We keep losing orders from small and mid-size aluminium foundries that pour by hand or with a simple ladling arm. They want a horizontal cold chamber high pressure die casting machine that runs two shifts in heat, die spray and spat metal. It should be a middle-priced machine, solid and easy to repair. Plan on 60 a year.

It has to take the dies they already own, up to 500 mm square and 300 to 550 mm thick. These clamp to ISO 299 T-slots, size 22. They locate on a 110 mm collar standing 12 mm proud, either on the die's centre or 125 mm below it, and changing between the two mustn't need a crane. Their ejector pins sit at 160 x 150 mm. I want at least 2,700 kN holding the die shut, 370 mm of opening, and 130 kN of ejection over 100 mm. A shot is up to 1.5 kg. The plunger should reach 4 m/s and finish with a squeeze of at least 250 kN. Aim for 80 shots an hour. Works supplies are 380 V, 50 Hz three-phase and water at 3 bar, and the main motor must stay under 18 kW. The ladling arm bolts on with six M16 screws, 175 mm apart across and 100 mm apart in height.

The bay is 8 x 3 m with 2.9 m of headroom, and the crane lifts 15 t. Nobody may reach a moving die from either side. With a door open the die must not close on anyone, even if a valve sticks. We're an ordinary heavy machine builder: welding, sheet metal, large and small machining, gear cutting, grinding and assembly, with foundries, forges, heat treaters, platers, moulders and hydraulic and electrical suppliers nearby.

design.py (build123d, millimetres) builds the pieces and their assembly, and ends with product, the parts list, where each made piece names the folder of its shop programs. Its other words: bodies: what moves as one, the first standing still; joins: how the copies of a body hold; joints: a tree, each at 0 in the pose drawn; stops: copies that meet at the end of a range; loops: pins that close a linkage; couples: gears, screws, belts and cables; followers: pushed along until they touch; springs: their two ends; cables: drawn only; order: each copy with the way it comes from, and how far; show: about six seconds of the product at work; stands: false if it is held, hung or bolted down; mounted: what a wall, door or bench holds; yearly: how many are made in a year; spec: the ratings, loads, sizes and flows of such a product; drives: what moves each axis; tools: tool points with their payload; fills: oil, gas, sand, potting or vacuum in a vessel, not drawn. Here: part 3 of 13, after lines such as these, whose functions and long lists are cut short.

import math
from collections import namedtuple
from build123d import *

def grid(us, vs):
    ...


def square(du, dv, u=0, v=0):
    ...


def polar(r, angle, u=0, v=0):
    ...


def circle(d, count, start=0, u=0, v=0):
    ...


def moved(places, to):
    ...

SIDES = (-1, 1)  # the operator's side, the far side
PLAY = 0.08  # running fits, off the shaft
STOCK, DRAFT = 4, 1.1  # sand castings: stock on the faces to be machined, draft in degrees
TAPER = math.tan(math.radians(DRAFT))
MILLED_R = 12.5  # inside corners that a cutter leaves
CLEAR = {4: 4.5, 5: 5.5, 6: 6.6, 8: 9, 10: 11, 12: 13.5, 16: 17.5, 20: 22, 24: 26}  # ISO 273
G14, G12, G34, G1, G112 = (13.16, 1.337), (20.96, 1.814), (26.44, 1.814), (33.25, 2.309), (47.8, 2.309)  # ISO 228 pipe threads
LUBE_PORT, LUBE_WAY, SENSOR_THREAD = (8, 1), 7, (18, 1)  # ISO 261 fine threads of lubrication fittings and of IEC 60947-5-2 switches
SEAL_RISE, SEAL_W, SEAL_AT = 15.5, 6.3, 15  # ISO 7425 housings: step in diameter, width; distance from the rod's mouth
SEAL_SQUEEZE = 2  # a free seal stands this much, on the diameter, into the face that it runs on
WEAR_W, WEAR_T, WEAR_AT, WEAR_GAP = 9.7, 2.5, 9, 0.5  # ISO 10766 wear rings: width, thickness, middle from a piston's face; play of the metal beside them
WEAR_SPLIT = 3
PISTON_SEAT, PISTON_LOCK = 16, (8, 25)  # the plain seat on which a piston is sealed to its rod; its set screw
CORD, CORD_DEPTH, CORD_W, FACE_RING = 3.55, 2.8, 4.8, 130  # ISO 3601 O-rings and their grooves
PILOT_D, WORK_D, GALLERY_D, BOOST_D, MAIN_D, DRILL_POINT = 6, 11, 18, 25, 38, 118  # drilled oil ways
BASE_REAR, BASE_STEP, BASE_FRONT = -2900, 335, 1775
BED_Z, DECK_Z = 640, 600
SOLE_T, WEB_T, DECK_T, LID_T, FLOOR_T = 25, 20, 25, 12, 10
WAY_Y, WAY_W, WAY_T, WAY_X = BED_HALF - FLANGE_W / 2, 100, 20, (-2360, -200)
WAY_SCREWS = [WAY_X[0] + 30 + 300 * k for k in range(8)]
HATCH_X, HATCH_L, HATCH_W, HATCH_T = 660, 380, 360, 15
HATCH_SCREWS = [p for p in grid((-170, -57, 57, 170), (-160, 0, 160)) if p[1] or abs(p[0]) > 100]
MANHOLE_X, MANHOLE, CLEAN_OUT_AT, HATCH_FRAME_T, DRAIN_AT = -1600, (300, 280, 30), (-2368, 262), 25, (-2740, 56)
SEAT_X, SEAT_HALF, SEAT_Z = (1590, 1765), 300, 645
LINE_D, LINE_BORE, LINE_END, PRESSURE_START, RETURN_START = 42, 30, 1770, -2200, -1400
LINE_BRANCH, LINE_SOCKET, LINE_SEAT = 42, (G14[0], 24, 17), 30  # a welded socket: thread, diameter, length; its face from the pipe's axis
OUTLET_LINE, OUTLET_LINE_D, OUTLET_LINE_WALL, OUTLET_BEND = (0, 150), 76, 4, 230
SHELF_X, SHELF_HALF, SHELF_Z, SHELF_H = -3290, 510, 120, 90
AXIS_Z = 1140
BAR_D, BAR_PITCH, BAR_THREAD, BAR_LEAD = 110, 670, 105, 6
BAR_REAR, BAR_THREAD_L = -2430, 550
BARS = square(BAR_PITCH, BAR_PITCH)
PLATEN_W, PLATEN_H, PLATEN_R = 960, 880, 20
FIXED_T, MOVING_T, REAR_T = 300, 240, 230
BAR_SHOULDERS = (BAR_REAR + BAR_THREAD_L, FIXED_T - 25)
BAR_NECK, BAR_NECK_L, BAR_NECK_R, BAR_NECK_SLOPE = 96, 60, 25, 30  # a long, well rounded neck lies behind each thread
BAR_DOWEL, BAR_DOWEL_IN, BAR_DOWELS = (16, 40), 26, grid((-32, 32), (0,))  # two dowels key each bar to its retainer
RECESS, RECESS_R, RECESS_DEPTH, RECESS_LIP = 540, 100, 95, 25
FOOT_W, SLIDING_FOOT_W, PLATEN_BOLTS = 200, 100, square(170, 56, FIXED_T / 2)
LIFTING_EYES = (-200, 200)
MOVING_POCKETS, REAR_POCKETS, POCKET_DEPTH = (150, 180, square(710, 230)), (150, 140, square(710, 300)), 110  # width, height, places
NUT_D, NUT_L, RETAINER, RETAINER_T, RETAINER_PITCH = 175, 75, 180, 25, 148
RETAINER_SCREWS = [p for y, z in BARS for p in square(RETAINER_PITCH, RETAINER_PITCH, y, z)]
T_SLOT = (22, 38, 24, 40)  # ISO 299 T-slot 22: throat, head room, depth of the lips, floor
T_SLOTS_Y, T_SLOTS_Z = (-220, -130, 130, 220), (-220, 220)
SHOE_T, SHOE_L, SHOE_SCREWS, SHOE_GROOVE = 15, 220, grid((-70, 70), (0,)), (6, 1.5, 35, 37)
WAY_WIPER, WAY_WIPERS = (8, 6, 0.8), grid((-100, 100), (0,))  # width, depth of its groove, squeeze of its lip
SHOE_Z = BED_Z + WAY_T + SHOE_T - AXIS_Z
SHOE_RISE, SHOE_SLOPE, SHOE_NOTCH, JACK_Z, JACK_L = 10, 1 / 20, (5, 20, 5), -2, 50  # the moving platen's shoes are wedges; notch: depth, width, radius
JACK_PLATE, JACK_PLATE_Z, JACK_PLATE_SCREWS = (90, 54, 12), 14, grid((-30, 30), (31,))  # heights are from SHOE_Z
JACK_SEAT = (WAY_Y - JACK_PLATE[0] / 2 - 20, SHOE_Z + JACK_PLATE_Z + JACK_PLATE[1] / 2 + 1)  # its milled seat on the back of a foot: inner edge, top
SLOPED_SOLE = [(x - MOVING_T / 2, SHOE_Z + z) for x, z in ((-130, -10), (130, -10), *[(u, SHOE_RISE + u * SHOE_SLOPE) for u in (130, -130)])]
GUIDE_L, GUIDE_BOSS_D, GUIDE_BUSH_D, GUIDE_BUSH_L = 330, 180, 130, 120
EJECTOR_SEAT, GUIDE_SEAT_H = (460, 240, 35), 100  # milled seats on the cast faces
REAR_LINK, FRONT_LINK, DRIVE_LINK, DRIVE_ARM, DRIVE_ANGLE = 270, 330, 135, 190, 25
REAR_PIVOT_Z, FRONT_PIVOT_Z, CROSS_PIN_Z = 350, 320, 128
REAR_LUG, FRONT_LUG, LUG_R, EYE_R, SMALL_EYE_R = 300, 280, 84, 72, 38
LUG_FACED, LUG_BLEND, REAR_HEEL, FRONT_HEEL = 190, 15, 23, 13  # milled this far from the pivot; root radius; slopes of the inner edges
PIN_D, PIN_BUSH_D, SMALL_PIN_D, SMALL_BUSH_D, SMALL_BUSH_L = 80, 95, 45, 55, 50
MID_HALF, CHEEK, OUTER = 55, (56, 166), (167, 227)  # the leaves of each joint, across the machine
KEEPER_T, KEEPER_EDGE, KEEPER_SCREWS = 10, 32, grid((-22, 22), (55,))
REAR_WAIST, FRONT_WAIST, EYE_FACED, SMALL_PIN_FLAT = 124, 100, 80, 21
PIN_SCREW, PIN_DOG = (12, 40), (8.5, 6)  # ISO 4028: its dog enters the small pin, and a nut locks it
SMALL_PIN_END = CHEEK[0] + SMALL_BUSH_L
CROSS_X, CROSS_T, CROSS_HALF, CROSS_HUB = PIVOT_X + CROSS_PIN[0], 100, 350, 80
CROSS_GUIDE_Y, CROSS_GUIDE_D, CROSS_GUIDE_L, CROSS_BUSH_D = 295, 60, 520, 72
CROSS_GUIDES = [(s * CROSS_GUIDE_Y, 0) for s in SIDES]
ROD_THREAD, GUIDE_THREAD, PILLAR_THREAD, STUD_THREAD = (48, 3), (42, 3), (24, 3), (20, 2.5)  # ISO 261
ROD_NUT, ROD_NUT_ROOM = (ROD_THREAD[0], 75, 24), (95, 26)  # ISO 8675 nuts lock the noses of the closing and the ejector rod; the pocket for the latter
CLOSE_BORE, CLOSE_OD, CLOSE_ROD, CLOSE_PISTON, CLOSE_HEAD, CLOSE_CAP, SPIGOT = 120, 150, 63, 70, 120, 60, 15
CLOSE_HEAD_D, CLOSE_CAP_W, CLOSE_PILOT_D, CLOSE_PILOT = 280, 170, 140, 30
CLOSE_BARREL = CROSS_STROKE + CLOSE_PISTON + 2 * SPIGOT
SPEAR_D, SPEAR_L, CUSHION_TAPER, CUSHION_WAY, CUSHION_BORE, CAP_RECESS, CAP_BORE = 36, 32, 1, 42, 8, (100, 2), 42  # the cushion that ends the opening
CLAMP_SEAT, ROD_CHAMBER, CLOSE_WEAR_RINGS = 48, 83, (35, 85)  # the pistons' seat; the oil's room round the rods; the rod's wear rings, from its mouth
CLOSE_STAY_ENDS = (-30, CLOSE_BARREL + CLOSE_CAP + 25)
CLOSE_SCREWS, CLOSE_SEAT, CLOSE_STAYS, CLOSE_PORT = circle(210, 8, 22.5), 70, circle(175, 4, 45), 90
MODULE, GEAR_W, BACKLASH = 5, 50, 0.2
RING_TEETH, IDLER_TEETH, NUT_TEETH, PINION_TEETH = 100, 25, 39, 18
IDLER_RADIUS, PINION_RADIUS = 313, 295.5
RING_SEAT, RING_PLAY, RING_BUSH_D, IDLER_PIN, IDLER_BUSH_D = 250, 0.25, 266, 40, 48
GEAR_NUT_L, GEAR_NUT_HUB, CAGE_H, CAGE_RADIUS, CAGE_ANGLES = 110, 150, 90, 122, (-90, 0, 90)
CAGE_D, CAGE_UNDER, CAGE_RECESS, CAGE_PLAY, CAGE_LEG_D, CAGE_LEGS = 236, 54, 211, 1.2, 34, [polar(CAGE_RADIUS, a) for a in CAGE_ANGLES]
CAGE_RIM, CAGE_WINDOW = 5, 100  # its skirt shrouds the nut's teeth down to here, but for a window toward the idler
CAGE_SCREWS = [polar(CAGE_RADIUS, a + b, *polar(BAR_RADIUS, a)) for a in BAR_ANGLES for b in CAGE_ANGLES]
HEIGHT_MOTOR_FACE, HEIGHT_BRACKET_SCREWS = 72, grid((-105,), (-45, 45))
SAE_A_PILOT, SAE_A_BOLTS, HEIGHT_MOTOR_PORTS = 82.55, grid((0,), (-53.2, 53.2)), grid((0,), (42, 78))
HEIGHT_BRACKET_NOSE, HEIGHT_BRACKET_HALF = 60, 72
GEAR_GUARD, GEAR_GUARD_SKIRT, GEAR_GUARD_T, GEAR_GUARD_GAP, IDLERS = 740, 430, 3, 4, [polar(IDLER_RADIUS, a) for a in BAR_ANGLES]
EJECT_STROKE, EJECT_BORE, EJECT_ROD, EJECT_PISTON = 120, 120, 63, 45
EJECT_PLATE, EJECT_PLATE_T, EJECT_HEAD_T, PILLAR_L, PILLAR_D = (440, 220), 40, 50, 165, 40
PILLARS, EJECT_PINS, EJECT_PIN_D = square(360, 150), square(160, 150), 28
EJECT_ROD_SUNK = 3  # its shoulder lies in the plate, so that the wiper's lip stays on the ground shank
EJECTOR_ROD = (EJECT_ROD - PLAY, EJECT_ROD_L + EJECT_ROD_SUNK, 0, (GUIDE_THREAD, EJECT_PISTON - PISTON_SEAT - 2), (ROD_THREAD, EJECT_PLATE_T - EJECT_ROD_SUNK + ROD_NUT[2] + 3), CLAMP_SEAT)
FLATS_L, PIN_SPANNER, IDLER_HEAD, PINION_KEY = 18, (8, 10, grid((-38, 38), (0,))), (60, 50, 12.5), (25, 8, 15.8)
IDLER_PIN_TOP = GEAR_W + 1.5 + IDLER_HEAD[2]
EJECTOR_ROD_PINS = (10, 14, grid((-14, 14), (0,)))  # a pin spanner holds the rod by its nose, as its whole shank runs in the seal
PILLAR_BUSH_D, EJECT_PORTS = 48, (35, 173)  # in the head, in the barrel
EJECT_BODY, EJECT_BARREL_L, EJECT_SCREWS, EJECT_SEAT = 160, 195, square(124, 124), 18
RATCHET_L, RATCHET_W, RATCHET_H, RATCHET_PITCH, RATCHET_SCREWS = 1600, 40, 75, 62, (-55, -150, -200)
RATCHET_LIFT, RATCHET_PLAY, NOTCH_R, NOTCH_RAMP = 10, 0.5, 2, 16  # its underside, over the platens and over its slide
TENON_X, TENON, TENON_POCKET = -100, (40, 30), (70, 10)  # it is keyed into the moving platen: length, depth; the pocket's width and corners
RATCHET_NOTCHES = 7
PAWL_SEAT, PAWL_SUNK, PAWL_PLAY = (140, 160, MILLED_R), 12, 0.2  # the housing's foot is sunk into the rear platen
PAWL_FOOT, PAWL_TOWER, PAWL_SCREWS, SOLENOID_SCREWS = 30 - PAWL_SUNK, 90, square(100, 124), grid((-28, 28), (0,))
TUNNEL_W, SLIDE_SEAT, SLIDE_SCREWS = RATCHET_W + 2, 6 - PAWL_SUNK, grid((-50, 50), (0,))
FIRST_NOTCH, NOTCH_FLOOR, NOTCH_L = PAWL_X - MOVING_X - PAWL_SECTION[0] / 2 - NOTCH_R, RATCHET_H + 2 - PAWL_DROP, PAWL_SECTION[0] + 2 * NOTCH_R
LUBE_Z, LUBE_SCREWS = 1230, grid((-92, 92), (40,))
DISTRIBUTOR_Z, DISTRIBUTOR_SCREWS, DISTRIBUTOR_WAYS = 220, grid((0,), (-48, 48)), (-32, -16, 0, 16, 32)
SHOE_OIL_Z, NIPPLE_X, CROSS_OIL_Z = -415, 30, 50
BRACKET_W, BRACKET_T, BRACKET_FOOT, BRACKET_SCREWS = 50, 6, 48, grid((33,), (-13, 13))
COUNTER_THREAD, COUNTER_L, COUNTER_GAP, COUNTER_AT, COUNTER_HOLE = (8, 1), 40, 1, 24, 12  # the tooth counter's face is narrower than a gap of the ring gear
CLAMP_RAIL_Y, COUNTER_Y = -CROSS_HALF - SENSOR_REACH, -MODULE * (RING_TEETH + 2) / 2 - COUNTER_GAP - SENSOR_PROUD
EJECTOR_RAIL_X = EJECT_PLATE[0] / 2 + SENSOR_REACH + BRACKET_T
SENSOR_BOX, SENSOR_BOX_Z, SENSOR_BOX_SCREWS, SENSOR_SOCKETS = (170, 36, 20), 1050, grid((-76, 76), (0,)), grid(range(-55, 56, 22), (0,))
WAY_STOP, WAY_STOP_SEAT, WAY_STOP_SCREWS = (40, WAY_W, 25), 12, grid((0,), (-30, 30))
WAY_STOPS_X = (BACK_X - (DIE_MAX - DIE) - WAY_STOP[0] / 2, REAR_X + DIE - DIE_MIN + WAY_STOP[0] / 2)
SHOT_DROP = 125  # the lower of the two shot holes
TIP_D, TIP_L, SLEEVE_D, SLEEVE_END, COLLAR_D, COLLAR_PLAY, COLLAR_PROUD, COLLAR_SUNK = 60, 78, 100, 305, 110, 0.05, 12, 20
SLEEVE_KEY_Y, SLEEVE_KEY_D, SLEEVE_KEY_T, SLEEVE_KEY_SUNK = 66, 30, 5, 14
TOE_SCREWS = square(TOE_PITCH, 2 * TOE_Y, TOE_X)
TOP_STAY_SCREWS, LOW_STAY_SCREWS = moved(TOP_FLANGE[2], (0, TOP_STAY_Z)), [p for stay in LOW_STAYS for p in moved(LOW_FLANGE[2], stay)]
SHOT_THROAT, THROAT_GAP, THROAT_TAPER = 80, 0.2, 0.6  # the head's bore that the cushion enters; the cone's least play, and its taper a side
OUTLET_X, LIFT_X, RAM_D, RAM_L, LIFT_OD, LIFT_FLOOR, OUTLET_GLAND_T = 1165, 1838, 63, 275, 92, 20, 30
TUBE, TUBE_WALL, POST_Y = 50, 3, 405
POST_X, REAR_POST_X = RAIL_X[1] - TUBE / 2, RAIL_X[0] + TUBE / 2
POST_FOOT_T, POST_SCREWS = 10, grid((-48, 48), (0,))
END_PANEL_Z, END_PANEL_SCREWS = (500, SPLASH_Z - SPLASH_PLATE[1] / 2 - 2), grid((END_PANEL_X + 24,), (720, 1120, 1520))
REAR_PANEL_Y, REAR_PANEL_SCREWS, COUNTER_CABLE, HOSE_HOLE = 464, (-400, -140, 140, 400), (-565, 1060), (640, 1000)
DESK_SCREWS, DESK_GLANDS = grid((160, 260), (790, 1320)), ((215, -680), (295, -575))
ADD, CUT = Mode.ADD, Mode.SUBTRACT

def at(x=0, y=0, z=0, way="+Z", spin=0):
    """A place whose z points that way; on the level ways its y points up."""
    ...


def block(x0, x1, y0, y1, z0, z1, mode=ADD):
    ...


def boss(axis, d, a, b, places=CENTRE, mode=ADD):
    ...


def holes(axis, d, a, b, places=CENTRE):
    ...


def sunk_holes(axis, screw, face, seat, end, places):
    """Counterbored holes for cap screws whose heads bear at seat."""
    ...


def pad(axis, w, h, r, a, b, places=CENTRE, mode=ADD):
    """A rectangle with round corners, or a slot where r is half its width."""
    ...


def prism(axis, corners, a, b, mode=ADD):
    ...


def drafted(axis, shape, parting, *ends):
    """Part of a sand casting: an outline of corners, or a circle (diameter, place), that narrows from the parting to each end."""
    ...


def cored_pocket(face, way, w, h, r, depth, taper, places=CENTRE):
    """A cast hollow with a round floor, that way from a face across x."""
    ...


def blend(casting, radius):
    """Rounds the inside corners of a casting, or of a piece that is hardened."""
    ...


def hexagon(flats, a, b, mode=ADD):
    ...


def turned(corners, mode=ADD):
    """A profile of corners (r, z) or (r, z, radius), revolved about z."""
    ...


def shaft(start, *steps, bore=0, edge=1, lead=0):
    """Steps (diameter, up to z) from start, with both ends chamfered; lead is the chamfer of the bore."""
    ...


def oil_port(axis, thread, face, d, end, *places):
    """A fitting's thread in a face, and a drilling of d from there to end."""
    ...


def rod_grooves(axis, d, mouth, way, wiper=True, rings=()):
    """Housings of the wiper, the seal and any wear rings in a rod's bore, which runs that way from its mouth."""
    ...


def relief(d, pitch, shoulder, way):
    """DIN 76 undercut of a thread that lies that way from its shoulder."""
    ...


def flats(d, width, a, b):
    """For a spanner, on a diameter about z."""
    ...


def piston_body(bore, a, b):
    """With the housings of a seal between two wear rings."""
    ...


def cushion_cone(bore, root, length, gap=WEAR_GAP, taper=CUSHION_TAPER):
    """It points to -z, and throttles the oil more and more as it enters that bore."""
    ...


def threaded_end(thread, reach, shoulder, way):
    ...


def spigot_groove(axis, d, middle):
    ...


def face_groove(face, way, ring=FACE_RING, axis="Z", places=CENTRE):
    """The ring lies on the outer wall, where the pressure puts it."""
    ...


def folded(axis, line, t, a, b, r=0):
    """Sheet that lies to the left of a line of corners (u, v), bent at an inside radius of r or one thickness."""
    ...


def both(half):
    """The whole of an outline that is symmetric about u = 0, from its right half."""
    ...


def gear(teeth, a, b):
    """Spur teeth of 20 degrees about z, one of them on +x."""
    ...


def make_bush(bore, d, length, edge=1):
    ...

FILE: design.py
def make_hatch_frame():
    with BuildPart() as frame:
        pad("Z", HATCH_L, HATCH_W, 8, -HATCH_FRAME_T, 0)
        pad("Z", *MANHOLE, -HATCH_FRAME_T, 0, mode=CUT)
        holes("Z", 10, -HATCH_FRAME_T, 0, HATCH_SCREWS)
    return frame.part


def make_support_seat():
    with BuildPart() as seat:
        block(*SEAT_X, -SEAT_HALF, SEAT_HALF, 0, SEAT_Z - DECK_Z)
        holes("Z", 16, 0, SEAT_Z - DECK_Z, TOE_SCREWS)
    return seat.part


def make_motor_shelf():
    with BuildPart() as shelf:
        folded("X", [(SHELF_HALF, -SHELF_H), (SHELF_HALF, 0), (-SHELF_HALF, 0), (-SHELF_HALF, -SHELF_H)], FLOOR_T, SHELF_X - BASE_REAR, 0, 16)
    return shelf.part


def make_oil_line(length):
    with BuildPart() as line:
        shaft(-length, (LINE_D, 0), bore=LINE_BORE)
        holes("Z", G1[0], -25, 0)
        holes("Z", G1[0], -length, 25 - length)
        holes("Y", LINE_SOCKET[1], 0, LINE_D, [(0, -LINE_BRANCH)])  # to the lift valve
    return line.part


def make_outlet_line():
    """It takes the oil of a shot from under the deck to the tank; the outlet pipe slides in its upright leg."""
    with BuildPart() as line:
        with BuildLine(Plane.XZ):
            FilletPolyline((RETURN_START, OUTLET_LINE[1]), (OUTLET_X, OUTLET_LINE[1]), (OUTLET_X, DECK_Z - 5), radius=OUTLET_BEND)
        with BuildSketch(Plane.YZ.offset(RETURN_START)):
            with Locations(OUTLET_LINE):
                Circle(OUTLET_LINE_D / 2)
                Circle(OUTLET_LINE_D / 2 - OUTLET_LINE_WALL, mode=CUT)
        sweep()
    return line.part


def make_way():
    with BuildPart() as way:
        block(*WAY_X, -WAY_W / 2, WAY_W / 2, 0, WAY_T)
        sunk_holes("Z", 10, WAY_T, WAY_T - 12, 0, grid(WAY_SCREWS, (0,)))
        holes("Z", 12, 0, WAY_T, [p for x in WAY_STOPS_X for p in moved(WAY_STOP_SCREWS, (x, 0))])
    return way.part


def make_way_stop():
    with BuildPart() as stop:
        pad("Z", *WAY_STOP[:2], 0, 0, WAY_STOP[2])
        sunk_holes("Z", 12, WAY_STOP[2], WAY_STOP_SEAT, 0, WAY_STOP_SCREWS)
    return stop.part


# ================================================================ clamp
def platen_slab(sole, foot_w, a, b):
    """As cast, with its two feet; it is parted midway between its faces."""
    rim = 1.5 * STOCK
    w, h, foot = PLATEN_W / 2 + rim, PLATEN_H / 2 + rim, PLATEN_W / 2 - foot_w - rim
    drafted("X", both([(foot, -h, 12), (foot, sole - rim, 8), (w, sole - rim, 6), (w, h, PLATEN_R + rim)]), (a + b) / 2, a - STOCK, b + STOCK)


def mill_platen(sole, a, b, middle):
    """Its faces at a and b, its sides, top and soles, and M30 holes for lifting eyes."""
    prism("X", both([(PLATEN_W / 2, sole), (PLATEN_W / 2, PLATEN_H / 2, PLATEN_R)]), a, b, Mode.INTERSECT)
    holes("Z", 30, PLATEN_H / 2 - 60, PLATEN_H / 2, grid((middle,), LIFTING_EYES))


def t_slot(way, place):
    """Section of an ISO 299 T-slot in the die face x = 0; the platen lies that way."""
    throat, room, lip, floor = T_SLOT
    return [(way * x, place + u) for u, x in both([(throat / 2, -1), (throat / 2, lip), (room / 2, lip), (room / 2, floor)])]


def t_slots(way):
    for axis, places in (("Z", T_SLOTS_Y), ("Y", T_SLOTS_Z)):
        for place in places:
            prism(axis, t_slot(way, place), -PLATEN_W, PLATEN_W, CUT)


def sliding_feet(x):
    """Holes for the shoes' oil, and for the distributors that meter it."""
    for s in SIDES:
        side, level = s * PLATEN_W / 2, SHOE_OIL_Z
        holes("Z", 10, SHOE_Z, level + 6, [(x, s * WAY_Y)])
        oil_port("Y", LUBE_PORT, side, LUBE_WAY, s * WAY_Y, (x, level))
        holes("Y", 5, side, side - s * 16, moved(DISTRIBUTOR_SCREWS, (x, s * DISTRIBUTOR_Z)))


def lugs(root, pivot, z, heel, *leaves):
    """Leaves of the upper and the lower toggle bracket as cast, from the platen's face at root round their pivot."""
    way, reach = math.copysign(1, pivot - root), abs(pivot - root)
    apex = polar(LUG_R / math.sin(math.radians(heel + DRAFT) / 2), (heel - DRAFT) / 2, reach, z)
    top, low = apex[1] + apex[0] * TAPER, apex[1] - apex[0] * math.tan(math.radians(heel))
    r = min(LUG_BLEND, round(PLATEN_H / 2 + 3 - top))
    side = [(0, top, r), (0, top + r + 0.5), (-1, top + r + 0.5), (-1, low - 20), (0, low - 20), (0, low, LUG_BLEND), (*apex, LUG_R)]
    for (y0, y1), up in grid(leaves, SIDES):
        tip = abs(y1 - y0) / 2 + STOCK
        base = tip + (reach + 2 * LUG_R) * TAPER
        plan = both([(base + 20, -1), (base + 20, 0), (base, 0, LUG_BLEND), (tip, reach + 2 * LUG_R)])
        with BuildPart(mode=Mode.PRIVATE) as leaf:
            prism("Y", [(root + way * x, up * v, *r) for x, v, *r in side], -PLATEN_W, PLATEN_W)
            prism("Z", [(root + way * x, (y0 + y1) / 2 + u, *r) for u, x, *r in plan], -PLATEN_H, PLATEN_H, Mode.INTERSECT)
        add(leaf.part)


def straddle(x0, x1, *gaps):
    """Mills the cheeks of a joint: gaps (from y, to y) between x0 and x1, on both sides."""
    for (y0, y1), s in grid(gaps, SIDES):
        block(x0, x1, s * y0, s * y1, -PLATEN_H, PLATEN_H, CUT)


def fixed_platen_casting():
    with BuildPart() as casting:
        platen_slab(BED_Z - AXIS_Z, FOOT_W, 0, FIXED_T)
        cored_pocket(FIXED_T + STOCK, "-X", RECESS, RECESS, RECESS_R, RECESS_DEPTH + STOCK, 12)  # room for the ladle
        fillet(casting.faces().sort_by(Axis.X)[-1].inner_wires()[0].edges(), RECESS_LIP)
    return casting.part


def make_fixed_platen():
    casting, foot, shots = fixed_platen_casting(), BED_Z - AXIS_Z, grid((0,), (0, -SHOT_DROP))
    with BuildPart() as platen:
        add(casting)
        mill_platen(foot, 0, FIXED_T, FIXED_T / 2)
        for s in SIDES:
            holes("Z", 24, foot, foot + 52, moved(PLATEN_BOLTS, (0, s * WAY_Y)))
            holes("Z", 10, PLATEN_H / 2 - 28, PLATEN_H / 2, moved(POST_SCREWS, (POST_X, s * POST_Y)))
            holes("Y", 8, s * PLATEN_W / 2, s * (PLATEN_W / 2 - 22), moved(END_PANEL_SCREWS, (0, -AXIS_Z)))
        holes("X", BAR_D, 0, FIXED_T, BARS)
        holes("X", SLEEVE_D, 0, FIXED_T, shots)
        holes("X", COLLAR_D, 0, COLLAR_SUNK, shots)
        holes("X", SLEEVE_KEY_D + 1, 0, SLEEVE_KEY_SUNK, moved(shots, (SLEEVE_KEY_Y, 0)))
        holes("X", 8, 0, SLEEVE_KEY_SUNK + 22, moved(shots, (SLEEVE_KEY_Y, 0)))
        t_slots(1)
        holes("X", 12, FIXED_T - 32, FIXED_T, RETAINER_SCREWS + moved(LOW_STAY_SCREWS, (0, -AXIS_Z)))
        holes("X", 12, FIXED_T - 42, FIXED_T, moved(TOP_STAY_SCREWS, (0, -AXIS_Z)))
        holes("Y", 12, -PLATEN_W / 2, 28 - PLATEN_W / 2, moved(DESK_SCREWS, (0, -AXIS_Z)))
    return platen.part


def moving_platen_casting():
    back, (w, h, pockets) = -MOVING_T - STOCK, MOVING_POCKETS
    height, r = GUIDE_L - MOVING_T, GUIDE_BOSS_D / 2
    with BuildPart() as guide:
        turned([(0, -1), (r + 13, -1), (r + 13, 0), (r + height * TAPER, 0, 10), (r, height), (0, height)])
    with BuildPart() as casting:
        platen_slab(SHOE_Z + SHOE_RISE - SHOE_SLOPE * MOVING_T / 2, SLIDING_FOOT_W, -MOVING_T, 0)
        with Locations(*[at(back, y, z, "-X") for y, z in BARS]):
            add(guide.part)
        lugs(back, -MOVING_T - FRONT_LUG, FRONT_PIVOT_Z, FRONT_HEEL, CHEEK, (-CHEEK[1], -CHEEK[0]))
        cored_pocket(back, "+X", w, h, 40, POCKET_DEPTH, 5, pockets)
    return casting.part


def make_moving_platen():
    casting, back, pivot = moving_platen_casting(), -MOVING_T, -MOVING_T - FRONT_LUG
    with BuildPart() as platen:
        add(casting)
        mill_platen(SHOE_Z, pivot - 2 * LUG_R, 0, back / 2)
        straddle(pivot - 2 * LUG_R, pivot + LUG_FACED, (0, CHEEK[0]), (CHEEK[1], PLATEN_W))  # and the ends of the guides
        pad("X", *EJECTOR_SEAT, back - 20, back, mode=CUT)
        sliding_feet(back / 2)
        prism("Y", SLOPED_SOLE, -PLATEN_W, PLATEN_W, CUT)
        for s in SIDES:
            prism("X", [(s * JACK_SEAT[0], SHOE_Z), (s * JACK_SEAT[0], JACK_SEAT[1], MILLED_R), (s * PLATEN_W, JACK_SEAT[1]), (s * PLATEN_W, SHOE_Z)], -GUIDE_L, back, CUT)
            for a, b in ((back, back + 28), (-28, 0)):
                holes("X", 10, a, b, moved(JACK_PLATE_SCREWS, (s * WAY_Y, SHOE_Z)))
        holes("Y", PIN_BUSH_D, -CHEEK[1], CHEEK[1], grid((pivot,), (-FRONT_PIVOT_Z, FRONT_PIVOT_Z)))
        holes("X", BAR_D + 10, -GUIDE_L, 0, BARS)
        holes("X", GUIDE_BUSH_D, -GUIDE_BUSH_L, 0, BARS)
        holes("X", GUIDE_BUSH_D, -GUIDE_L, GUIDE_BUSH_L - GUIDE_L, BARS)
        holes("X", EJECT_PIN_D + 2, back, 0, EJECT_PINS)
        holes("X", 24, back, back + 50, PILLARS)
        holes("Z", 16, PLATEN_H / 2 - 40, PLATEN_H / 2, grid(RATCHET_SCREWS, (0,)))
        pad("Z", TENON[0], *TENON_POCKET, PLATEN_H / 2 - TENON[1] - 1, PLATEN_H / 2, [(TENON_X, 0)], CUT)
        holes("X", ROD_NUT_ROOM[0], back, back + ROD_NUT_ROOM[1])
        for y, z in BARS:
            oil_port("Y", LUBE_PORT, math.copysign(PLATEN_W / 2, y), LUBE_WAY, y, (-GUIDE_L / 2, z))
        t_slots(-1)
    return platen.part


def rear_platen_casting():
    w, h, pockets = REAR_POCKETS
    with BuildPart() as casting:
        platen_slab(SHOE_Z, SLIDING_FOOT_W, -REAR_T, 0)
        lugs(STOCK, REAR_LUG, REAR_PIVOT_Z, DRAFT, (-MID_HALF, MID_HALF))
        lugs(STOCK, REAR_LUG, REAR_PIVOT_Z, REAR_HEEL, OUTER, (-OUTER[1], -OUTER[0]))
        cored_pocket(STOCK, "-X", w, h, 40, POCKET_DEPTH, 5, pockets)
    return casting.part

def make_rear_platen():
    casting, back, middle, near = rear_platen_casting(), -REAR_T, -REAR_T / 2, -PLATEN_W / 2
    with BuildPart() as platen:
        add(casting)
        mill_platen(SHOE_Z, back, REAR_LUG + 2 * LUG_R, middle)
        straddle(REAR_LUG - LUG_FACED, REAR_LUG + 2 * LUG_R, (MID_HALF, OUTER[0]), (OUTER[1], PLATEN_W))
        block(0, 2 * STOCK, near, -near, -GUIDE_SEAT_H / 2, GUIDE_SEAT_H / 2, CUT)
        for s in SIDES:
            block(0, 2 * STOCK, s * BAR_PITCH / 2, s * PLATEN_W, SHOE_Z, -PLATEN_H / 2, CUT)  # meets the stop
            holes("Z", 8, SHOE_Z, SHOE_Z + 24, moved(SHOE_SCREWS, (middle, s * WAY_Y)))
            holes("Y", 10, -s * OUTER[1], -s * (OUTER[1] - 25), [(REAR_LUG + u, s * (REAR_PIVOT_Z + v)) for u, v in KEEPER_SCREWS])
        sliding_feet(middle)
        holes("Y", PIN_D, -OUTER[1], OUTER[1], grid((REAR_LUG,), (-REAR_PIVOT_Z, REAR_PIVOT_Z)))
        holes("X", BAR_D + 1, back, STOCK, BARS)
        holes("X", CLOSE_PILOT_D, back, STOCK)
        holes("X", 42, -70, 0, CROSS_GUIDES)
        holes("X", 8, -22, 0, [(CLAMP_RAIL_Y - u, v) for u, v in BRACKET_SCREWS])
        holes("X", 8, back, back + 22, [(COUNTER_Y - u, v) for u, v in BRACKET_SCREWS])
        holes("X", 16, back, back + 40, CLOSE_SCREWS + [(PINION_RADIUS - u, v) for u, v in HEIGHT_BRACKET_SCREWS])
        holes("X", 16, back, back + 40, CAGE_SCREWS)
        holes("X", 8, back, back + 22, grid((-REAR_PANEL_Y, REAR_PANEL_Y), REAR_PANEL_SCREWS))
        holes("X", 24, back, back + 48, circle(2 * IDLER_RADIUS, 4, 45))
        seat = PLATEN_H / 2 - PAWL_SUNK
        pad("Z", *PAWL_SEAT, seat, PLATEN_H / 2, [(middle, 0)], CUT)
        holes("Z", 16, seat - 40, seat, moved(PAWL_SCREWS, (middle, 0)))
        holes("Z", 8, seat - 22, seat, moved(SLIDE_SCREWS, (middle, 0)))
        holes("Y", 6, near, near + 20, moved(LUBE_SCREWS, (middle, LUBE_Z - AXIS_Z)))
        holes("Y", 5, near, near + 16, moved(SENSOR_BOX_SCREWS, (middle, SENSOR_BOX_Z - AXIS_Z)))
        for y, z in BARS:  # grease for the bars' threads
            oil_port("Y", LUBE_PORT, math.copysign(near, y), LUBE_WAY, y, (back + NIPPLE_X, z))
    return platen.part


def shoe_face():
    """Oil grooves, and the grooves of two wipers."""
    w, depth, half, across_way = SHOE_GROOVE
    holes("Z", 5, -SHOE_T, SHOE_T)
    pad("Z", w, 2 * across_way + w, w / 2, -SHOE_T, depth - SHOE_T, grid((-half, half), (0,)), CUT)
    pad("Z", 2 * half, w, 0, -SHOE_T, depth - SHOE_T, mode=CUT)
    pad("Z", WAY_WIPER[0], WAY_W, 0, -SHOE_T, WAY_WIPER[1] - SHOE_T, WAY_WIPERS, CUT)


def make_shoe():
    with BuildPart() as shoe:
        pad("Z", SHOE_L, WAY_W, 5, -SHOE_T, 0)
        sunk_holes("Z", 8, -SHOE_T, -5, 0, SHOE_SCREWS)
        shoe_face()
    return shoe.part


def make_taper_shoe():
    """Two jack screws stand in its notches and shift it under the platen's sloped sole, until it takes the weight off the tie bars."""
    depth, width, r = SHOE_NOTCH
    with BuildPart() as shoe:
        pad("Z", SHOE_L, WAY_W, 5, -SHOE_T, 2 * SHOE_RISE)
        prism("Y", [*[(x, SHOE_RISE + x * SHOE_SLOPE) for x in (-SHOE_L, SHOE_L)], (SHOE_L, WAY_W), (-SHOE_L, WAY_W)], -WAY_W, WAY_W, CUT)
        pad("Z", 2 * depth, width, r, -SHOE_T, 2 * SHOE_RISE, grid((-SHOE_L / 2, SHOE_L / 2), (0,)), CUT)
        holes("Z", 20, SHOE_RISE - 3, 2 * SHOE_RISE)  # takes the oil wherever the shoe is set
        shoe_face()
    return shoe.part


def make_jack_plate():
    with BuildPart() as plate:
        pad("Z", *JACK_PLATE[:2], 0, 0, JACK_PLATE[2], [(0, JACK_PLATE_Z)])
        holes("Z", CLEAR[10], 0, JACK_PLATE[2], JACK_PLATE_SCREWS)
        holes("Z", 12, 0, JACK_PLATE[2], [(0, JACK_Z)])
    return plate.part


def make_way_wiper():
    """The way is z = 0."""
    w, depth, squeeze = WAY_WIPER
    with BuildPart() as wiper:
        prism("Y", both([(0.5, -squeeze), (w / 2, depth / 3), (w / 2, depth)]), -WAY_W / 2, WAY_W / 2)
    return wiper.part


def make_tie_bar():
    (rear, front), run = BAR_SHOULDERS, 1 / math.tan(math.radians(BAR_NECK_SLOPE))
    with BuildPart() as bar:
        shaft(BAR_REAR, (BAR_THREAD, FIXED_T + NUT_L), edge=4)
        shaft(rear, (BAR_D - PLAY, front), edge=2)
        for shoulder, way in zip(BAR_SHOULDERS, SIDES):
            outer = shoulder + way * (2 * BAR_LEAD - run * (BAR_THREAD - BAR_NECK) / 2)
            inner, r = outer - way * BAR_NECK_L, BAR_NECK / 2
            turned([(r + 10, outer + way * 10 * run), (r, outer, BAR_NECK_R), (r, inner, BAR_NECK_R), (r + 10, inner - way * 10 * run)], CUT)
        holes("Z", BAR_DOWEL[0], FIXED_T + NUT_L - BAR_DOWEL_IN - 4, FIXED_T + NUT_L, BAR_DOWELS)
    return bar.part


def make_front_nut():
    with BuildPart() as nut:
        shaft(0, (NUT_D, NUT_L), bore=BAR_THREAD, edge=3)
        holes("Z", 12, NUT_L - 16, NUT_L, circle((NUT_D + BAR_THREAD) / 2, 2))  # for a pin spanner
    return nut.part


def make_nut_retainer():
    with BuildPart() as retainer:
        pad("Z", RETAINER, RETAINER, 8, 0, RETAINER_T)
        holes("Z", CLEAR[12], 0, RETAINER_T, [*square(RETAINER_PITCH, RETAINER_PITCH), (0, 0)])
        holes("Z", BAR_DOWEL[0] + 0.5, 0, BAR_DOWEL[1] - BAR_DOWEL_IN + 2, BAR_DOWELS)
    return retainer.part


def link_leaves(length, waist, width, *places):
    """Leaves of a link as cast, parted at z = 0: a shank, and two eyes that stand out with stock on their faces."""
    def section(half, height, *radius):
        return both([(half - height * TAPER, -height, *radius), (half, 0), (half - height * TAPER, height, *radius)])

    half = width / 2
    with BuildPart(mode=Mode.PRIVATE) as leaf:
        boss("Y", 2 * EYE_R, -PLATEN_W, PLATEN_W, grid((0, length), (0,)))
        prism("X", section(half + STOCK, 2 * EYE_R), -length, 2 * length, Mode.INTERSECT)
        prism("X", section(half - STOCK, waist / 2, 8), 0, length)
        blend(leaf, 5)
    with Locations(*[(0, y) for y in places]):
        add(leaf.part)


def link_webs(corners, *places):
    """Webs that blend into the leaves at both ends."""
    half = CHEEK[0] + STOCK + 1
    with BuildPart(mode=Mode.PRIVATE) as web:
        prism("Y", corners, -half, half)
        for s in SIDES:
            block(0, FRONT_LINK, s * half, s * 2 * half, -EYE_R, EYE_R)
        blend(web, 8)
        block(0, FRONT_LINK, -half, half, -EYE_R, EYE_R, Mode.INTERSECT)
    with Locations(*[(0, y) for y in places]):
        add(web.part)


def rear_link_casting():
    """Two cheeks, each with an arm, and a web; the rear pivot is the origin and the knee lies on +x."""
    (x, z), inner, r = polar(DRIVE_ARM, -DRIVE_ANGLE), CHEEK[0] + STOCK, SMALL_EYE_R + 7
    drop = r / math.sin(math.radians(2 * DRAFT)) - z
    half = drop * math.tan(math.radians(2 * DRAFT))
    with BuildPart() as arm:
        prism("Y", [(x - half, 0), (x, -drop, r), (x + half, 0)], 0, CHEEK[1])
        prism("X", [(inner, 0), (inner + 200 * TAPER, -200), (inner + 48 - 200 * TAPER, -200), (inner + 48, 0)], 0, REAR_LINK, Mode.INTERSECT)
        with BuildPart() as root:  # it blends into the flat of the cheek
            add(arm.part)
            block(0, REAR_LINK, 0, CHEEK[1], -REAR_WAIST / 2, 0)
            blend(root, 8)
            block(0, REAR_LINK, inner + 9, CHEEK[1], -EYE_R - r, -REAR_WAIST / 2, Mode.INTERSECT)
        mirror(about=Plane.XZ)
    with BuildPart() as casting:
        link_leaves(REAR_LINK, REAR_WAIST, CHEEK[1] - CHEEK[0], -sum(CHEEK) / 2, sum(CHEEK) / 2)
        link_webs([(108, -46, 8), (102, 0, 8), (103, 36, 8), (157, 2, 4), (155, -36, 8), (135, -46, 8)], 0)
        add(arm.part)
    return casting.part


def make_rear_link():
    casting, eyes = rear_link_casting(), grid((0, REAR_LINK), (0,))
    with BuildPart() as link:
        add(casting)
        for x, _ in eyes:
            straddle(x - EYE_FACED, x + EYE_FACED, (0, CHEEK[0]), (CHEEK[1], OUTER[1]))
        holes("Y", PIN_BUSH_D, -CHEEK[1], CHEEK[1], eyes)
        holes("Y", SMALL_BUSH_D, -OUTER[1], OUTER[1], [polar(DRIVE_ARM, -DRIVE_ANGLE)])
    return link.part


def front_link_casting():
    """Three leaves and two webs; the knee is the origin and the front pivot lies on +x."""
    with BuildPart() as casting:
        link_leaves(FRONT_LINK, FRONT_WAIST, 2 * MID_HALF, 0)
        link_leaves(FRONT_LINK, FRONT_WAIST, OUTER[1] - OUTER[0], -sum(OUTER) / 2, sum(OUTER) / 2)
        link_webs([(155, -34, 8), (154, 2, 4), (203, 34, 8), (224, 34, 8), (226, 0, 8), (224, -34, 8)], -sum(CHEEK) / 2, sum(CHEEK) / 2)
    return casting.part


def make_front_link():
    casting, eyes = front_link_casting(), grid((0, FRONT_LINK), (0,))
    with BuildPart() as link:
        add(casting)
        for x, _ in eyes:
            straddle(x - EYE_FACED, x + EYE_FACED, (MID_HALF, OUTER[0]), (OUTER[1], PLATEN_W))
        holes("Y", PIN_D, -OUTER[1], OUTER[1], eyes)
        holes("Y", 10, -OUTER[1], 25 - OUTER[1], [p for u, v in KEEPER_SCREWS for p in ((v, u), (FRONT_LINK - v, u))])
    return link.part


def make_drive_link():
    eyes = grid((0, DRIVE_LINK), (0,))
    with BuildPart() as link:
        pad("Y", DRIVE_LINK + 2 * SMALL_EYE_R, 2 * SMALL_EYE_R, SMALL_EYE_R, -MID_HALF, MID_HALF, [(DRIVE_LINK / 2, 0)])
        holes("Y", SMALL_PIN_D, -MID_HALF, MID_HALF, eyes)
        holes("Z", PIN_SCREW[0], 0, SMALL_EYE_R, eyes)
    return link.part


def pin_oilways(end, bush):
    """From a port in the pin's lower end to the middle of both bushes."""
    oil_port("Z", LUBE_PORT, -end, LUBE_WAY, bush + 5, (0, 0))
    holes("Y", 4, 0, PIN_D, grid((0,), (-bush, bush)))


def make_toggle_pin():
    with BuildPart() as pin:
        shaft(-OUTER[1], (PIN_D - PLAY, OUTER[1] + 2 * KEEPER_T), edge=3)
        block(-PIN_D, PIN_D, KEEPER_EDGE, PIN_D, OUTER[1], OUTER[1] + KEEPER_T, CUT)
        pin_oilways(OUTER[1], sum(CHEEK) / 2)
    return pin.part


def make_small_pin():
    with BuildPart() as pin:
        shaft(-SMALL_PIN_END, (SMALL_PIN_D - PLAY, SMALL_PIN_END), edge=2)
        block(-20, 20, SMALL_PIN_FLAT, SMALL_PIN_D, -8, 8, CUT)  # for the set screw and its dog
        holes("Y", PIN_DOG[0], SMALL_PIN_FLAT - PIN_DOG[1] - 1, SMALL_PIN_D)
        pin_oilways(SMALL_PIN_END, CHEEK[0] + SMALL_BUSH_L / 2)
    return pin.part


def make_dog_screw():
    (d, length), (dog, reach) = PIN_SCREW, PIN_DOG
    with BuildPart() as screw:
        shaft(-reach, (dog - PLAY, 0), (d, length - reach), edge=0.6)
        hexagon(d / 2, length - reach - d / 2, length, CUT)
    return screw.part


def make_pin_keeper():
    with BuildPart() as keeper:
        pad("Z", 70, 36, 4, 0, KEEPER_T, [(0, KEEPER_EDGE + 18)])
        holes("Z", CLEAR[10], 0, KEEPER_T, KEEPER_SCREWS)
    return keeper.part


def crosshead_casting():
    """A beam with four ears, parted at x = 0."""
    half, end, tip, fork, ear = CROSS_T / 2 + STOCK, CROSS_HALF + STOCK, CROSS_PIN_Z + 45, CHEEK[0] - STOCK, CHEEK[0] + SMALL_BUSH_L + 1
    quarter = [(end, 55, 30), (CROSS_GUIDE_Y - 45, 55, 20), (CROSS_GUIDE_Y - 70, 40, 20), (ear + 25, 40, 20), (ear, 65, 20), (ear, 2 * tip), (fork, 2 * tip),
               (fork, CROSS_HUB - 10, 8)]
    with BuildPart() as casting:
        drafted("X", both([*[(y, -z, *r) for y, z, *r in quarter[::-1]], *quarter]), 0, -half, half)
        with BuildSketch(Plane.XZ) as side:
            SlotOverall(2 * tip, 90, rotation=90)
            Polygon(*both([(40, -CROSS_HUB), (half, 14 - CROSS_HUB), (half, CROSS_HUB - 14), (40, CROSS_HUB)]), align=None)
        extrude(side.sketch, PLATEN_W, both=True, mode=Mode.INTERSECT)
    return casting.part


def make_crosshead():
    casting, half = crosshead_casting(), CROSS_T / 2
    with BuildPart() as head:
        add(casting)
        block(-half, half, -CROSS_HALF, CROSS_HALF, -PLATEN_H, PLATEN_H, Mode.INTERSECT)
        for s in SIDES:
            block(-half, half, -CHEEK[0], CHEEK[0], s * CROSS_HUB, s * PLATEN_H, CUT)
            holes("Z", 18, s * CROSS_OIL_Z, s * CROSS_HUB, [(0, s * CROSS_GUIDE_Y)])
            oil_port("Z", LUBE_PORT, s * CROSS_OIL_Z, LUBE_WAY, 0, (0, s * CROSS_GUIDE_Y))
        holes("Y", SMALL_BUSH_D, -CHEEK[1], CHEEK[1], grid((0,), (-CROSS_PIN_Z, CROSS_PIN_Z)))
        holes("X", CROSS_BUSH_D, -half, half, CROSS_GUIDES)
        holes("X", 48, -half, half)
    return head.part


def make_rod(d, length, foot, nose=None):
    """A rod between shoulders at 0 and length, with threaded ends (diameter, length)."""
    with BuildPart() as rod:
        shaft(-foot[1], (foot[0], 0), (d, length), *([(nose[0], length + nose[1])] if nose else []), edge=1.5)
    return rod.part


def make_screwed_rod(d, length, spanner, *ends):
    """A rod between shoulders at 0 and length. Its ends are (thread, length), the first one below; its flats lie at the upper shoulder."""
    with BuildPart() as rod:
        shaft(0, (d, length), edge=1.5)
        for end, shoulder, way in zip(ends, (0, length), SIDES):
            threaded_end(*end, shoulder, way)
        if spanner:
            flats(d, spanner, length - FLATS_L, length)
    return rod.part


def make_piston_seal(bore):
    return make_bush(bore - SEAL_RISE, bore + SEAL_SQUEEZE, SEAL_W)  # ISO 7425-1


def make_wear_ring(d, side=1):
    """On a piston that runs in a bore of d, or on the other side round a rod of d. Its slanted split lets it spring into its groove."""
    bore, outside = sorted((d - side * 2 * WEAR_T, d - PLAY * (side > 0)))
    with BuildPart() as ring:  # ISO 10766
        shaft(0, (outside, WEAR_W), bore=bore, edge=0.3)
        with Locations(Pos(d / 2, 0, WEAR_W / 2) * Rot(45, 0, 0)):
            Box(4 * WEAR_T, WEAR_SPLIT, 3 * WEAR_W, mode=CUT)
    return ring.part


def make_piston_rod(d, length, spanner, tail, nose, seat, spear=0):
    """A rod between shoulders at 0 and length. Below lie the piston's seat and thread, and then the spear of a cushion."""
    with BuildPart() as rod:
        shaft(0, (d, length), edge=1.5)
        shaft(-PISTON_SEAT, (seat - PLAY, 5), edge=1.5)
        threaded_end(*tail, -PISTON_SEAT, -1)
        threaded_end(*nose, length, 1)
        if spear:
            cushion_cone(SPEAR_D, -PISTON_SEAT - tail[1], spear)
        if spanner:
            flats(d, spanner, length - FLATS_L, length)
    return rod.part


def make_ejector_rod():
    plain, (d, depth, places), nose = make_piston_rod(*EJECTOR_ROD), EJECTOR_ROD_PINS, EJECTOR_ROD[1] + EJECTOR_ROD[4][1]
    with BuildPart() as rod:
        add(plain)
        holes("Z", d, nose - depth, nose, places)
    return rod.part


def make_piston(bore, length, seat, thread, cushion=0):
    """It is screwed against the rod's shoulder, sealed on its seat, and locked by a set screw under a wear ring."""
    ring = PISTON_SEAT / 2 - cushion
    with BuildPart() as piston:
        piston_body(bore, 0, length)
        if cushion:
            cushion_cone(SHOT_THROAT, 0, cushion, THROAT_GAP, THROAT_TAPER)
        holes("Z", thread[0], -cushion, length)
        holes("Z", seat, -cushion, PISTON_SEAT + 1 - cushion)
        holes("Z", seat + 2 * CORD_DEPTH, ring - CORD_W / 2, ring + CORD_W / 2)
        holes("Y", PISTON_LOCK[0], 0, bore, [(0, length - WEAR_AT)])
        holes("Z", PIN_SPANNER[0], length - PIN_SPANNER[1], length, PIN_SPANNER[2])
    return piston.part


def make_closing_barrel():
    with BuildPart() as barrel:
        shaft(0, (CLOSE_OD, CLOSE_BARREL), bore=CLOSE_BORE, lead=2)
    return barrel.part


def make_closing_head():
    """The cylinder's front head; the ring gear turns on it."""
    with BuildPart() as head:
        shaft(-CLOSE_PILOT, (CLOSE_PILOT_D - PLAY, 0), (RING_SEAT - RING_PLAY, GEAR_W + 2), (CLOSE_HEAD_D, CLOSE_HEAD), (CLOSE_BORE - PLAY, CLOSE_HEAD + SPIGOT),
              bore=CLOSE_ROD + WEAR_GAP)
        holes("Z", ROD_CHAMBER, CLOSE_PORT - 15, CLOSE_HEAD + SPIGOT)
        sunk_holes("Z", 16, CLOSE_HEAD, CLOSE_SEAT, 0, CLOSE_SCREWS)
        holes("Z", 20, CLOSE_HEAD - 40, CLOSE_HEAD, CLOSE_STAYS)
        side_port(CLOSE_HEAD_D / 2 - 3, CLOSE_PORT)
        rod_grooves("Z", CLOSE_ROD, -CLOSE_PILOT, 1, rings=CLOSE_WEAR_RINGS)
        spigot_groove("Z", CLOSE_BORE, CLOSE_HEAD + SPIGOT / 2)
    return head.part


def side_port(face, z):
    """A G3/4 port with its seat at x = face, drilled through to the axis."""
    holes("X", 42, face, face + 10, [(0, z)])
    oil_port("X", G34, face, GALLERY_D, 0, (0, z))


def make_closing_cap():
    """Once the rod's spear has entered its bore, the oil behind the piston leaves by the cushion valve."""
    with BuildPart() as cap:
        pad("Z", CLOSE_CAP_W, CLOSE_CAP_W, 15, 0, CLOSE_CAP)
        boss("Z", CLOSE_BORE - PLAY, -SPIGOT, 0)
        holes("Z", CAP_RECESS[0], -SPIGOT, CAP_RECESS[1] - SPIGOT)
        holes("Z", SPEAR_D, -SPIGOT, CAP_BORE)
        holes("Z", CLEAR[20], 0, CLOSE_CAP, CLOSE_STAYS)
        side_port(CLOSE_CAP_W / 2, CLOSE_CAP / 2)
        oil_port("X", G14, -CLOSE_CAP_W / 2, CUSHION_BORE, 0, (0, CLOSE_CAP / 2))
        holes("Z", PILOT_D, -SPIGOT, CLOSE_CAP / 2, [(-CUSHION_WAY, 0)])
        spigot_groove("Z", CLOSE_BORE, -SPIGOT / 2)
    return cap.part


def make_cushion_valve():
    """Its needle reaches past the way from the cushion."""
    way, r = CUSHION_WAY - CLOSE_CAP_W / 2, CUSHION_BORE / 2
    with BuildPart() as valve:
        turned([(0, way - 12), (1, way - 12), (r - 0.5, way - 3), (r - 0.5, 0), (0, 0)])
        shaft(-10, (G14[0], 0), (8, 24), edge=0.5)
        hexagon(19, 0, 9)
        hexagon(13, 9, 14)
        hexagon(4, 20, 24, CUT)
    return valve.part


def make_closing_stay():
    with BuildPart() as stay:
        shaft(CLOSE_STAY_ENDS[0], (STUD_THREAD[0], CLOSE_STAY_ENDS[1]), edge=1.5)
    return stay.part


def make_gear(teeth, bore):
    with BuildPart() as wheel:
        gear(teeth, 0, GEAR_W)
        holes("Z", bore, 0, GEAR_W)
    return wheel.part


def make_gear_nut():
    with BuildPart() as nut:
        gear(NUT_TEETH, 1, GEAR_W + 1)
        boss("Z", NUT_D, 0, 1)
        shaft(0, (GEAR_NUT_HUB - 0.2, GEAR_NUT_L), edge=2)
        holes("Z", BAR_THREAD, 0, GEAR_NUT_L)
    return nut.part


def nut_cage_casting():
    floor, r = GEAR_W + CAGE_PLAY - STOCK, CAGE_RECESS / 2 - STOCK
    with BuildPart() as casting:
        drafted("Z", (CAGE_D, (0, 0)), CAGE_UNDER, CAGE_RIM, CAGE_H + STOCK)
        for leg in CAGE_LEGS:
            drafted("Z", (CAGE_LEG_D, leg), CAGE_UNDER, -STOCK, CAGE_H + STOCK)
        blend(casting, 3)
        turned([(0, -STOCK), (r, -STOCK), (r - 2, floor, 5), (GEAR_NUT_HUB / 2 - 5, floor), (GEAR_NUT_HUB / 2 - 3, CAGE_H + STOCK), (0, CAGE_H + STOCK)], CUT)
    return casting.part


def make_nut_cage():
    casting = nut_cage_casting()
    with BuildPart() as cage:
        add(casting)
        pad("Z", 2 * CAGE_D, 2 * CAGE_D, 0, 0, CAGE_H, mode=Mode.INTERSECT)
        holes("Z", CAGE_RECESS, 0, GEAR_W + CAGE_PLAY)
        block(-CAGE_D, 0, -CAGE_WINDOW / 2, CAGE_WINDOW / 2, 0, GEAR_W + CAGE_PLAY, CUT)
        holes("Z", GEAR_NUT_HUB, 0, CAGE_H)
        holes("Z", CLEAR[16], 0, CAGE_H, CAGE_LEGS)
    return cage.part


def make_idler_pin():
    (d, spanner, t), top = IDLER_HEAD, IDLER_PIN_TOP
    with BuildPart() as pin:
        shaft(-36, (PILLAR_THREAD[0], 0), (IDLER_PIN - PLAY, top - t), (d, top), edge=2)
        relief(*PILLAR_THREAD, 0, -1)
        flats(d, spanner, top - t, top)
        holes("Z", 8, top - 18, top)
    return pin.part


def make_gear_guard():
    """It lies on the heads of the idler pins, and its skirts reach down to the platen between the nut cages and beside the foot of the motor's bracket."""
    half, skirt, gap, top = GEAR_GUARD / 2, GEAR_GUARD_SKIRT / 2, GEAR_GUARD_GAP, IDLER_PIN_TOP + GEAR_GUARD_T
    with BuildPart() as guard:
        for axis in "XY":
            folded(axis, [(half, gap), (half, top), (-half, top), (-half, gap)], GEAR_GUARD_T, -skirt, skirt)
        pad("Z", GEAR_GUARD - 20, GEAR_GUARD - 20, 0, IDLER_PIN_TOP, top)
        holes("Z", CAGE_D + 2 * gap, IDLER_PIN_TOP, top, BARS)
        holes("Z", CLOSE_HEAD_D + gap, IDLER_PIN_TOP, top)
        holes("Z", CLEAR[8], IDLER_PIN_TOP, top, IDLERS)
        block(-half, HEIGHT_BRACKET_NOSE + gap - PINION_RADIUS, -HEIGHT_BRACKET_HALF - gap, HEIGHT_BRACKET_HALF + gap, 0, top, CUT)
        holes("X", COUNTER_HOLE, half - 12, half, [(0, COUNTER_AT)])  # for the tooth counter's cable
    return guard.part


def make_pinion():
    bore, key, floor = PINION_KEY
    with BuildPart() as pinion:
        gear(PINION_TEETH, 0, GEAR_W)
        holes("Z", bore, 0, GEAR_W)
        block(0, floor, -key / 2, key / 2, 0, GEAR_W, CUT)  # DIN 6885 keyway 8
    return pinion.part


def make_height_motor_bracket():
    face, nose = HEIGHT_MOTOR_FACE, HEIGHT_BRACKET_NOSE
    with BuildPart() as bracket:
        prism("Y", [(-135, 0), (-70, 0), (-70, face - 16), (nose, face - 16), (nose, face), (-135, face)], -HEIGHT_BRACKET_HALF, HEIGHT_BRACKET_HALF)
        holes("Z", SAE_A_PILOT, 0, face)
        holes("Z", 12, 0, face, SAE_A_BOLTS)
        holes("Z", CLEAR[16], 0, face, HEIGHT_BRACKET_SCREWS)
    return bracket.part


def make_height_motor():
    with BuildPart() as motor:  # SAE A flange on z = 0
        shaft(-6, (SAE_A_PILOT - 0.05, 0), (80, 60), (96, 175), edge=2)
        pad("Z", 86, 132, 42, 0, 14)
        block(-58, 0, -32, 32, 25, 95)
        holes("Z", CLEAR[12], 0, 14, SAE_A_BOLTS)
        holes("Z", 25.1, -6, 60)
        holes("X", G12[0], -58, -43, HEIGHT_MOTOR_PORTS)
    return motor.part


def make_height_motor_shaft():
    end = 12 - HEIGHT_MOTOR_FACE
    with BuildPart() as spindle:
        shaft(end, (PINION_KEY[0] + 0.02, 59.8))
        block(0, 15.5, -4, 4, end + 3, end + 35)
    return spindle.part


def make_ejector_plate():
    with BuildPart() as plate:
        pad("Z", *EJECT_PLATE, 25, 0, EJECT_PLATE_T)
        holes("Z", PILLAR_BUSH_D, 0, EJECT_PLATE_T, PILLARS)
        holes("Z", 20, 0, EJECT_PLATE_T, EJECT_PINS)
        holes("Z", 48, 0, EJECT_PLATE_T)
        holes("Z", EJECT_ROD + WEAR_GAP, 0, EJECT_ROD_SUNK)
    return plate.part


def make_ejector_head():
    with BuildPart() as head:
        pad("Z", *EJECT_PLATE, 25, 0, EJECT_HEAD_T)
        holes("Z", CLEAR[24], 0, EJECT_HEAD_T, PILLARS)
        holes("Z", EJECT_ROD + WEAR_GAP, 0, EJECT_HEAD_T)  # the pillars guide the rod
        rod_grooves("Z", EJECT_ROD, 0, 1)
        holes("Z", ROD_CHAMBER, EJECT_PORTS[0] - 7, EJECT_HEAD_T)
        oil_port("X", G12, -EJECT_PLATE[0] / 2, WORK_D, 0, (0, EJECT_PORTS[0]))
        sunk_holes("Z", 16, 0, EJECT_SEAT, EJECT_HEAD_T, EJECT_SCREWS)
        face_groove(EJECT_HEAD_T, -1)
        holes("Z", 8, EJECT_HEAD_T - 22, EJECT_HEAD_T, [(EJECTOR_RAIL_X - u, v) for u, v in BRACKET_SCREWS])
    return head.part


def make_ejector_barrel():
    depth, side = EJECT_STROKE + EJECT_PISTON, EJECT_BODY / 2
    with BuildPart() as barrel:
        pad("Z", EJECT_BODY, EJECT_BODY, 12, 0, EJECT_BARREL_L)
        turned([(0, 0), (EJECT_BORE / 2 + 2, 0), (EJECT_BORE / 2, 2), (EJECT_BORE / 2, depth), (0, depth)], CUT)
        holes("Z", 16, 0, 40, EJECT_SCREWS)
        holes("Z", EJECT_BORE + 2, depth - 4, depth)  # run-out of the hone
        holes("Z", EJECT_BORE - 30, depth, depth + 14)
        oil_port("X", G12, -side, WORK_D, 0, (0, EJECT_PORTS[1]))
    return barrel.part


def ratchet_notches():
    """Each has a square face that the pawl stops, and a ramp that lifts the pawl as the clamp opens."""
    return [[(x, RATCHET_H), (x, NOTCH_FLOOR, NOTCH_R), (x + NOTCH_L, NOTCH_FLOOR), (x + NOTCH_L + NOTCH_RAMP, RATCHET_H)]
            for x in (FIRST_NOTCH - k * RATCHET_PITCH for k in range(RATCHET_NOTCHES))]


def ratchet_outline():
    (front, rear), depth = (TENON_X - s * (TENON[0] - PLAY) / 2 for s in SIDES), TENON[1]
    return [(-30, 0), (-30, RATCHET_H), (-RATCHET_L, RATCHET_H), (-RATCHET_L, RATCHET_LIFT), (-MOVING_T, RATCHET_LIFT), (RATCHET_LIFT - MOVING_T, 0),
            (rear, 0), (rear, -depth, 2), (front, -depth, 2), (front, 0)]


def make_ratchet_bar():
    with BuildPart() as bar:
        prism("Y", ratchet_outline(), -RATCHET_W / 2, RATCHET_W / 2)
        for notch in ratchet_notches():
            prism("Y", notch, -RATCHET_W, RATCHET_W, CUT)
        holes("Z", CLEAR[16], 0, RATCHET_H, grid(RATCHET_SCREWS, (0,)))
    return bar.part


def make_ratchet_slide():
    """It carries the bar under the pawl, where an arrest would bend it away."""
    top = RATCHET_LIFT - RATCHET_PLAY
    with BuildPart() as slide:
        pad("Z", PAWL_SEAT[0] - 10, RATCHET_W, 0, -PAWL_SUNK, top)
        sunk_holes("Z", 8, top, SLIDE_SEAT, -PAWL_SUNK, SLIDE_SCREWS)
    return slide.part
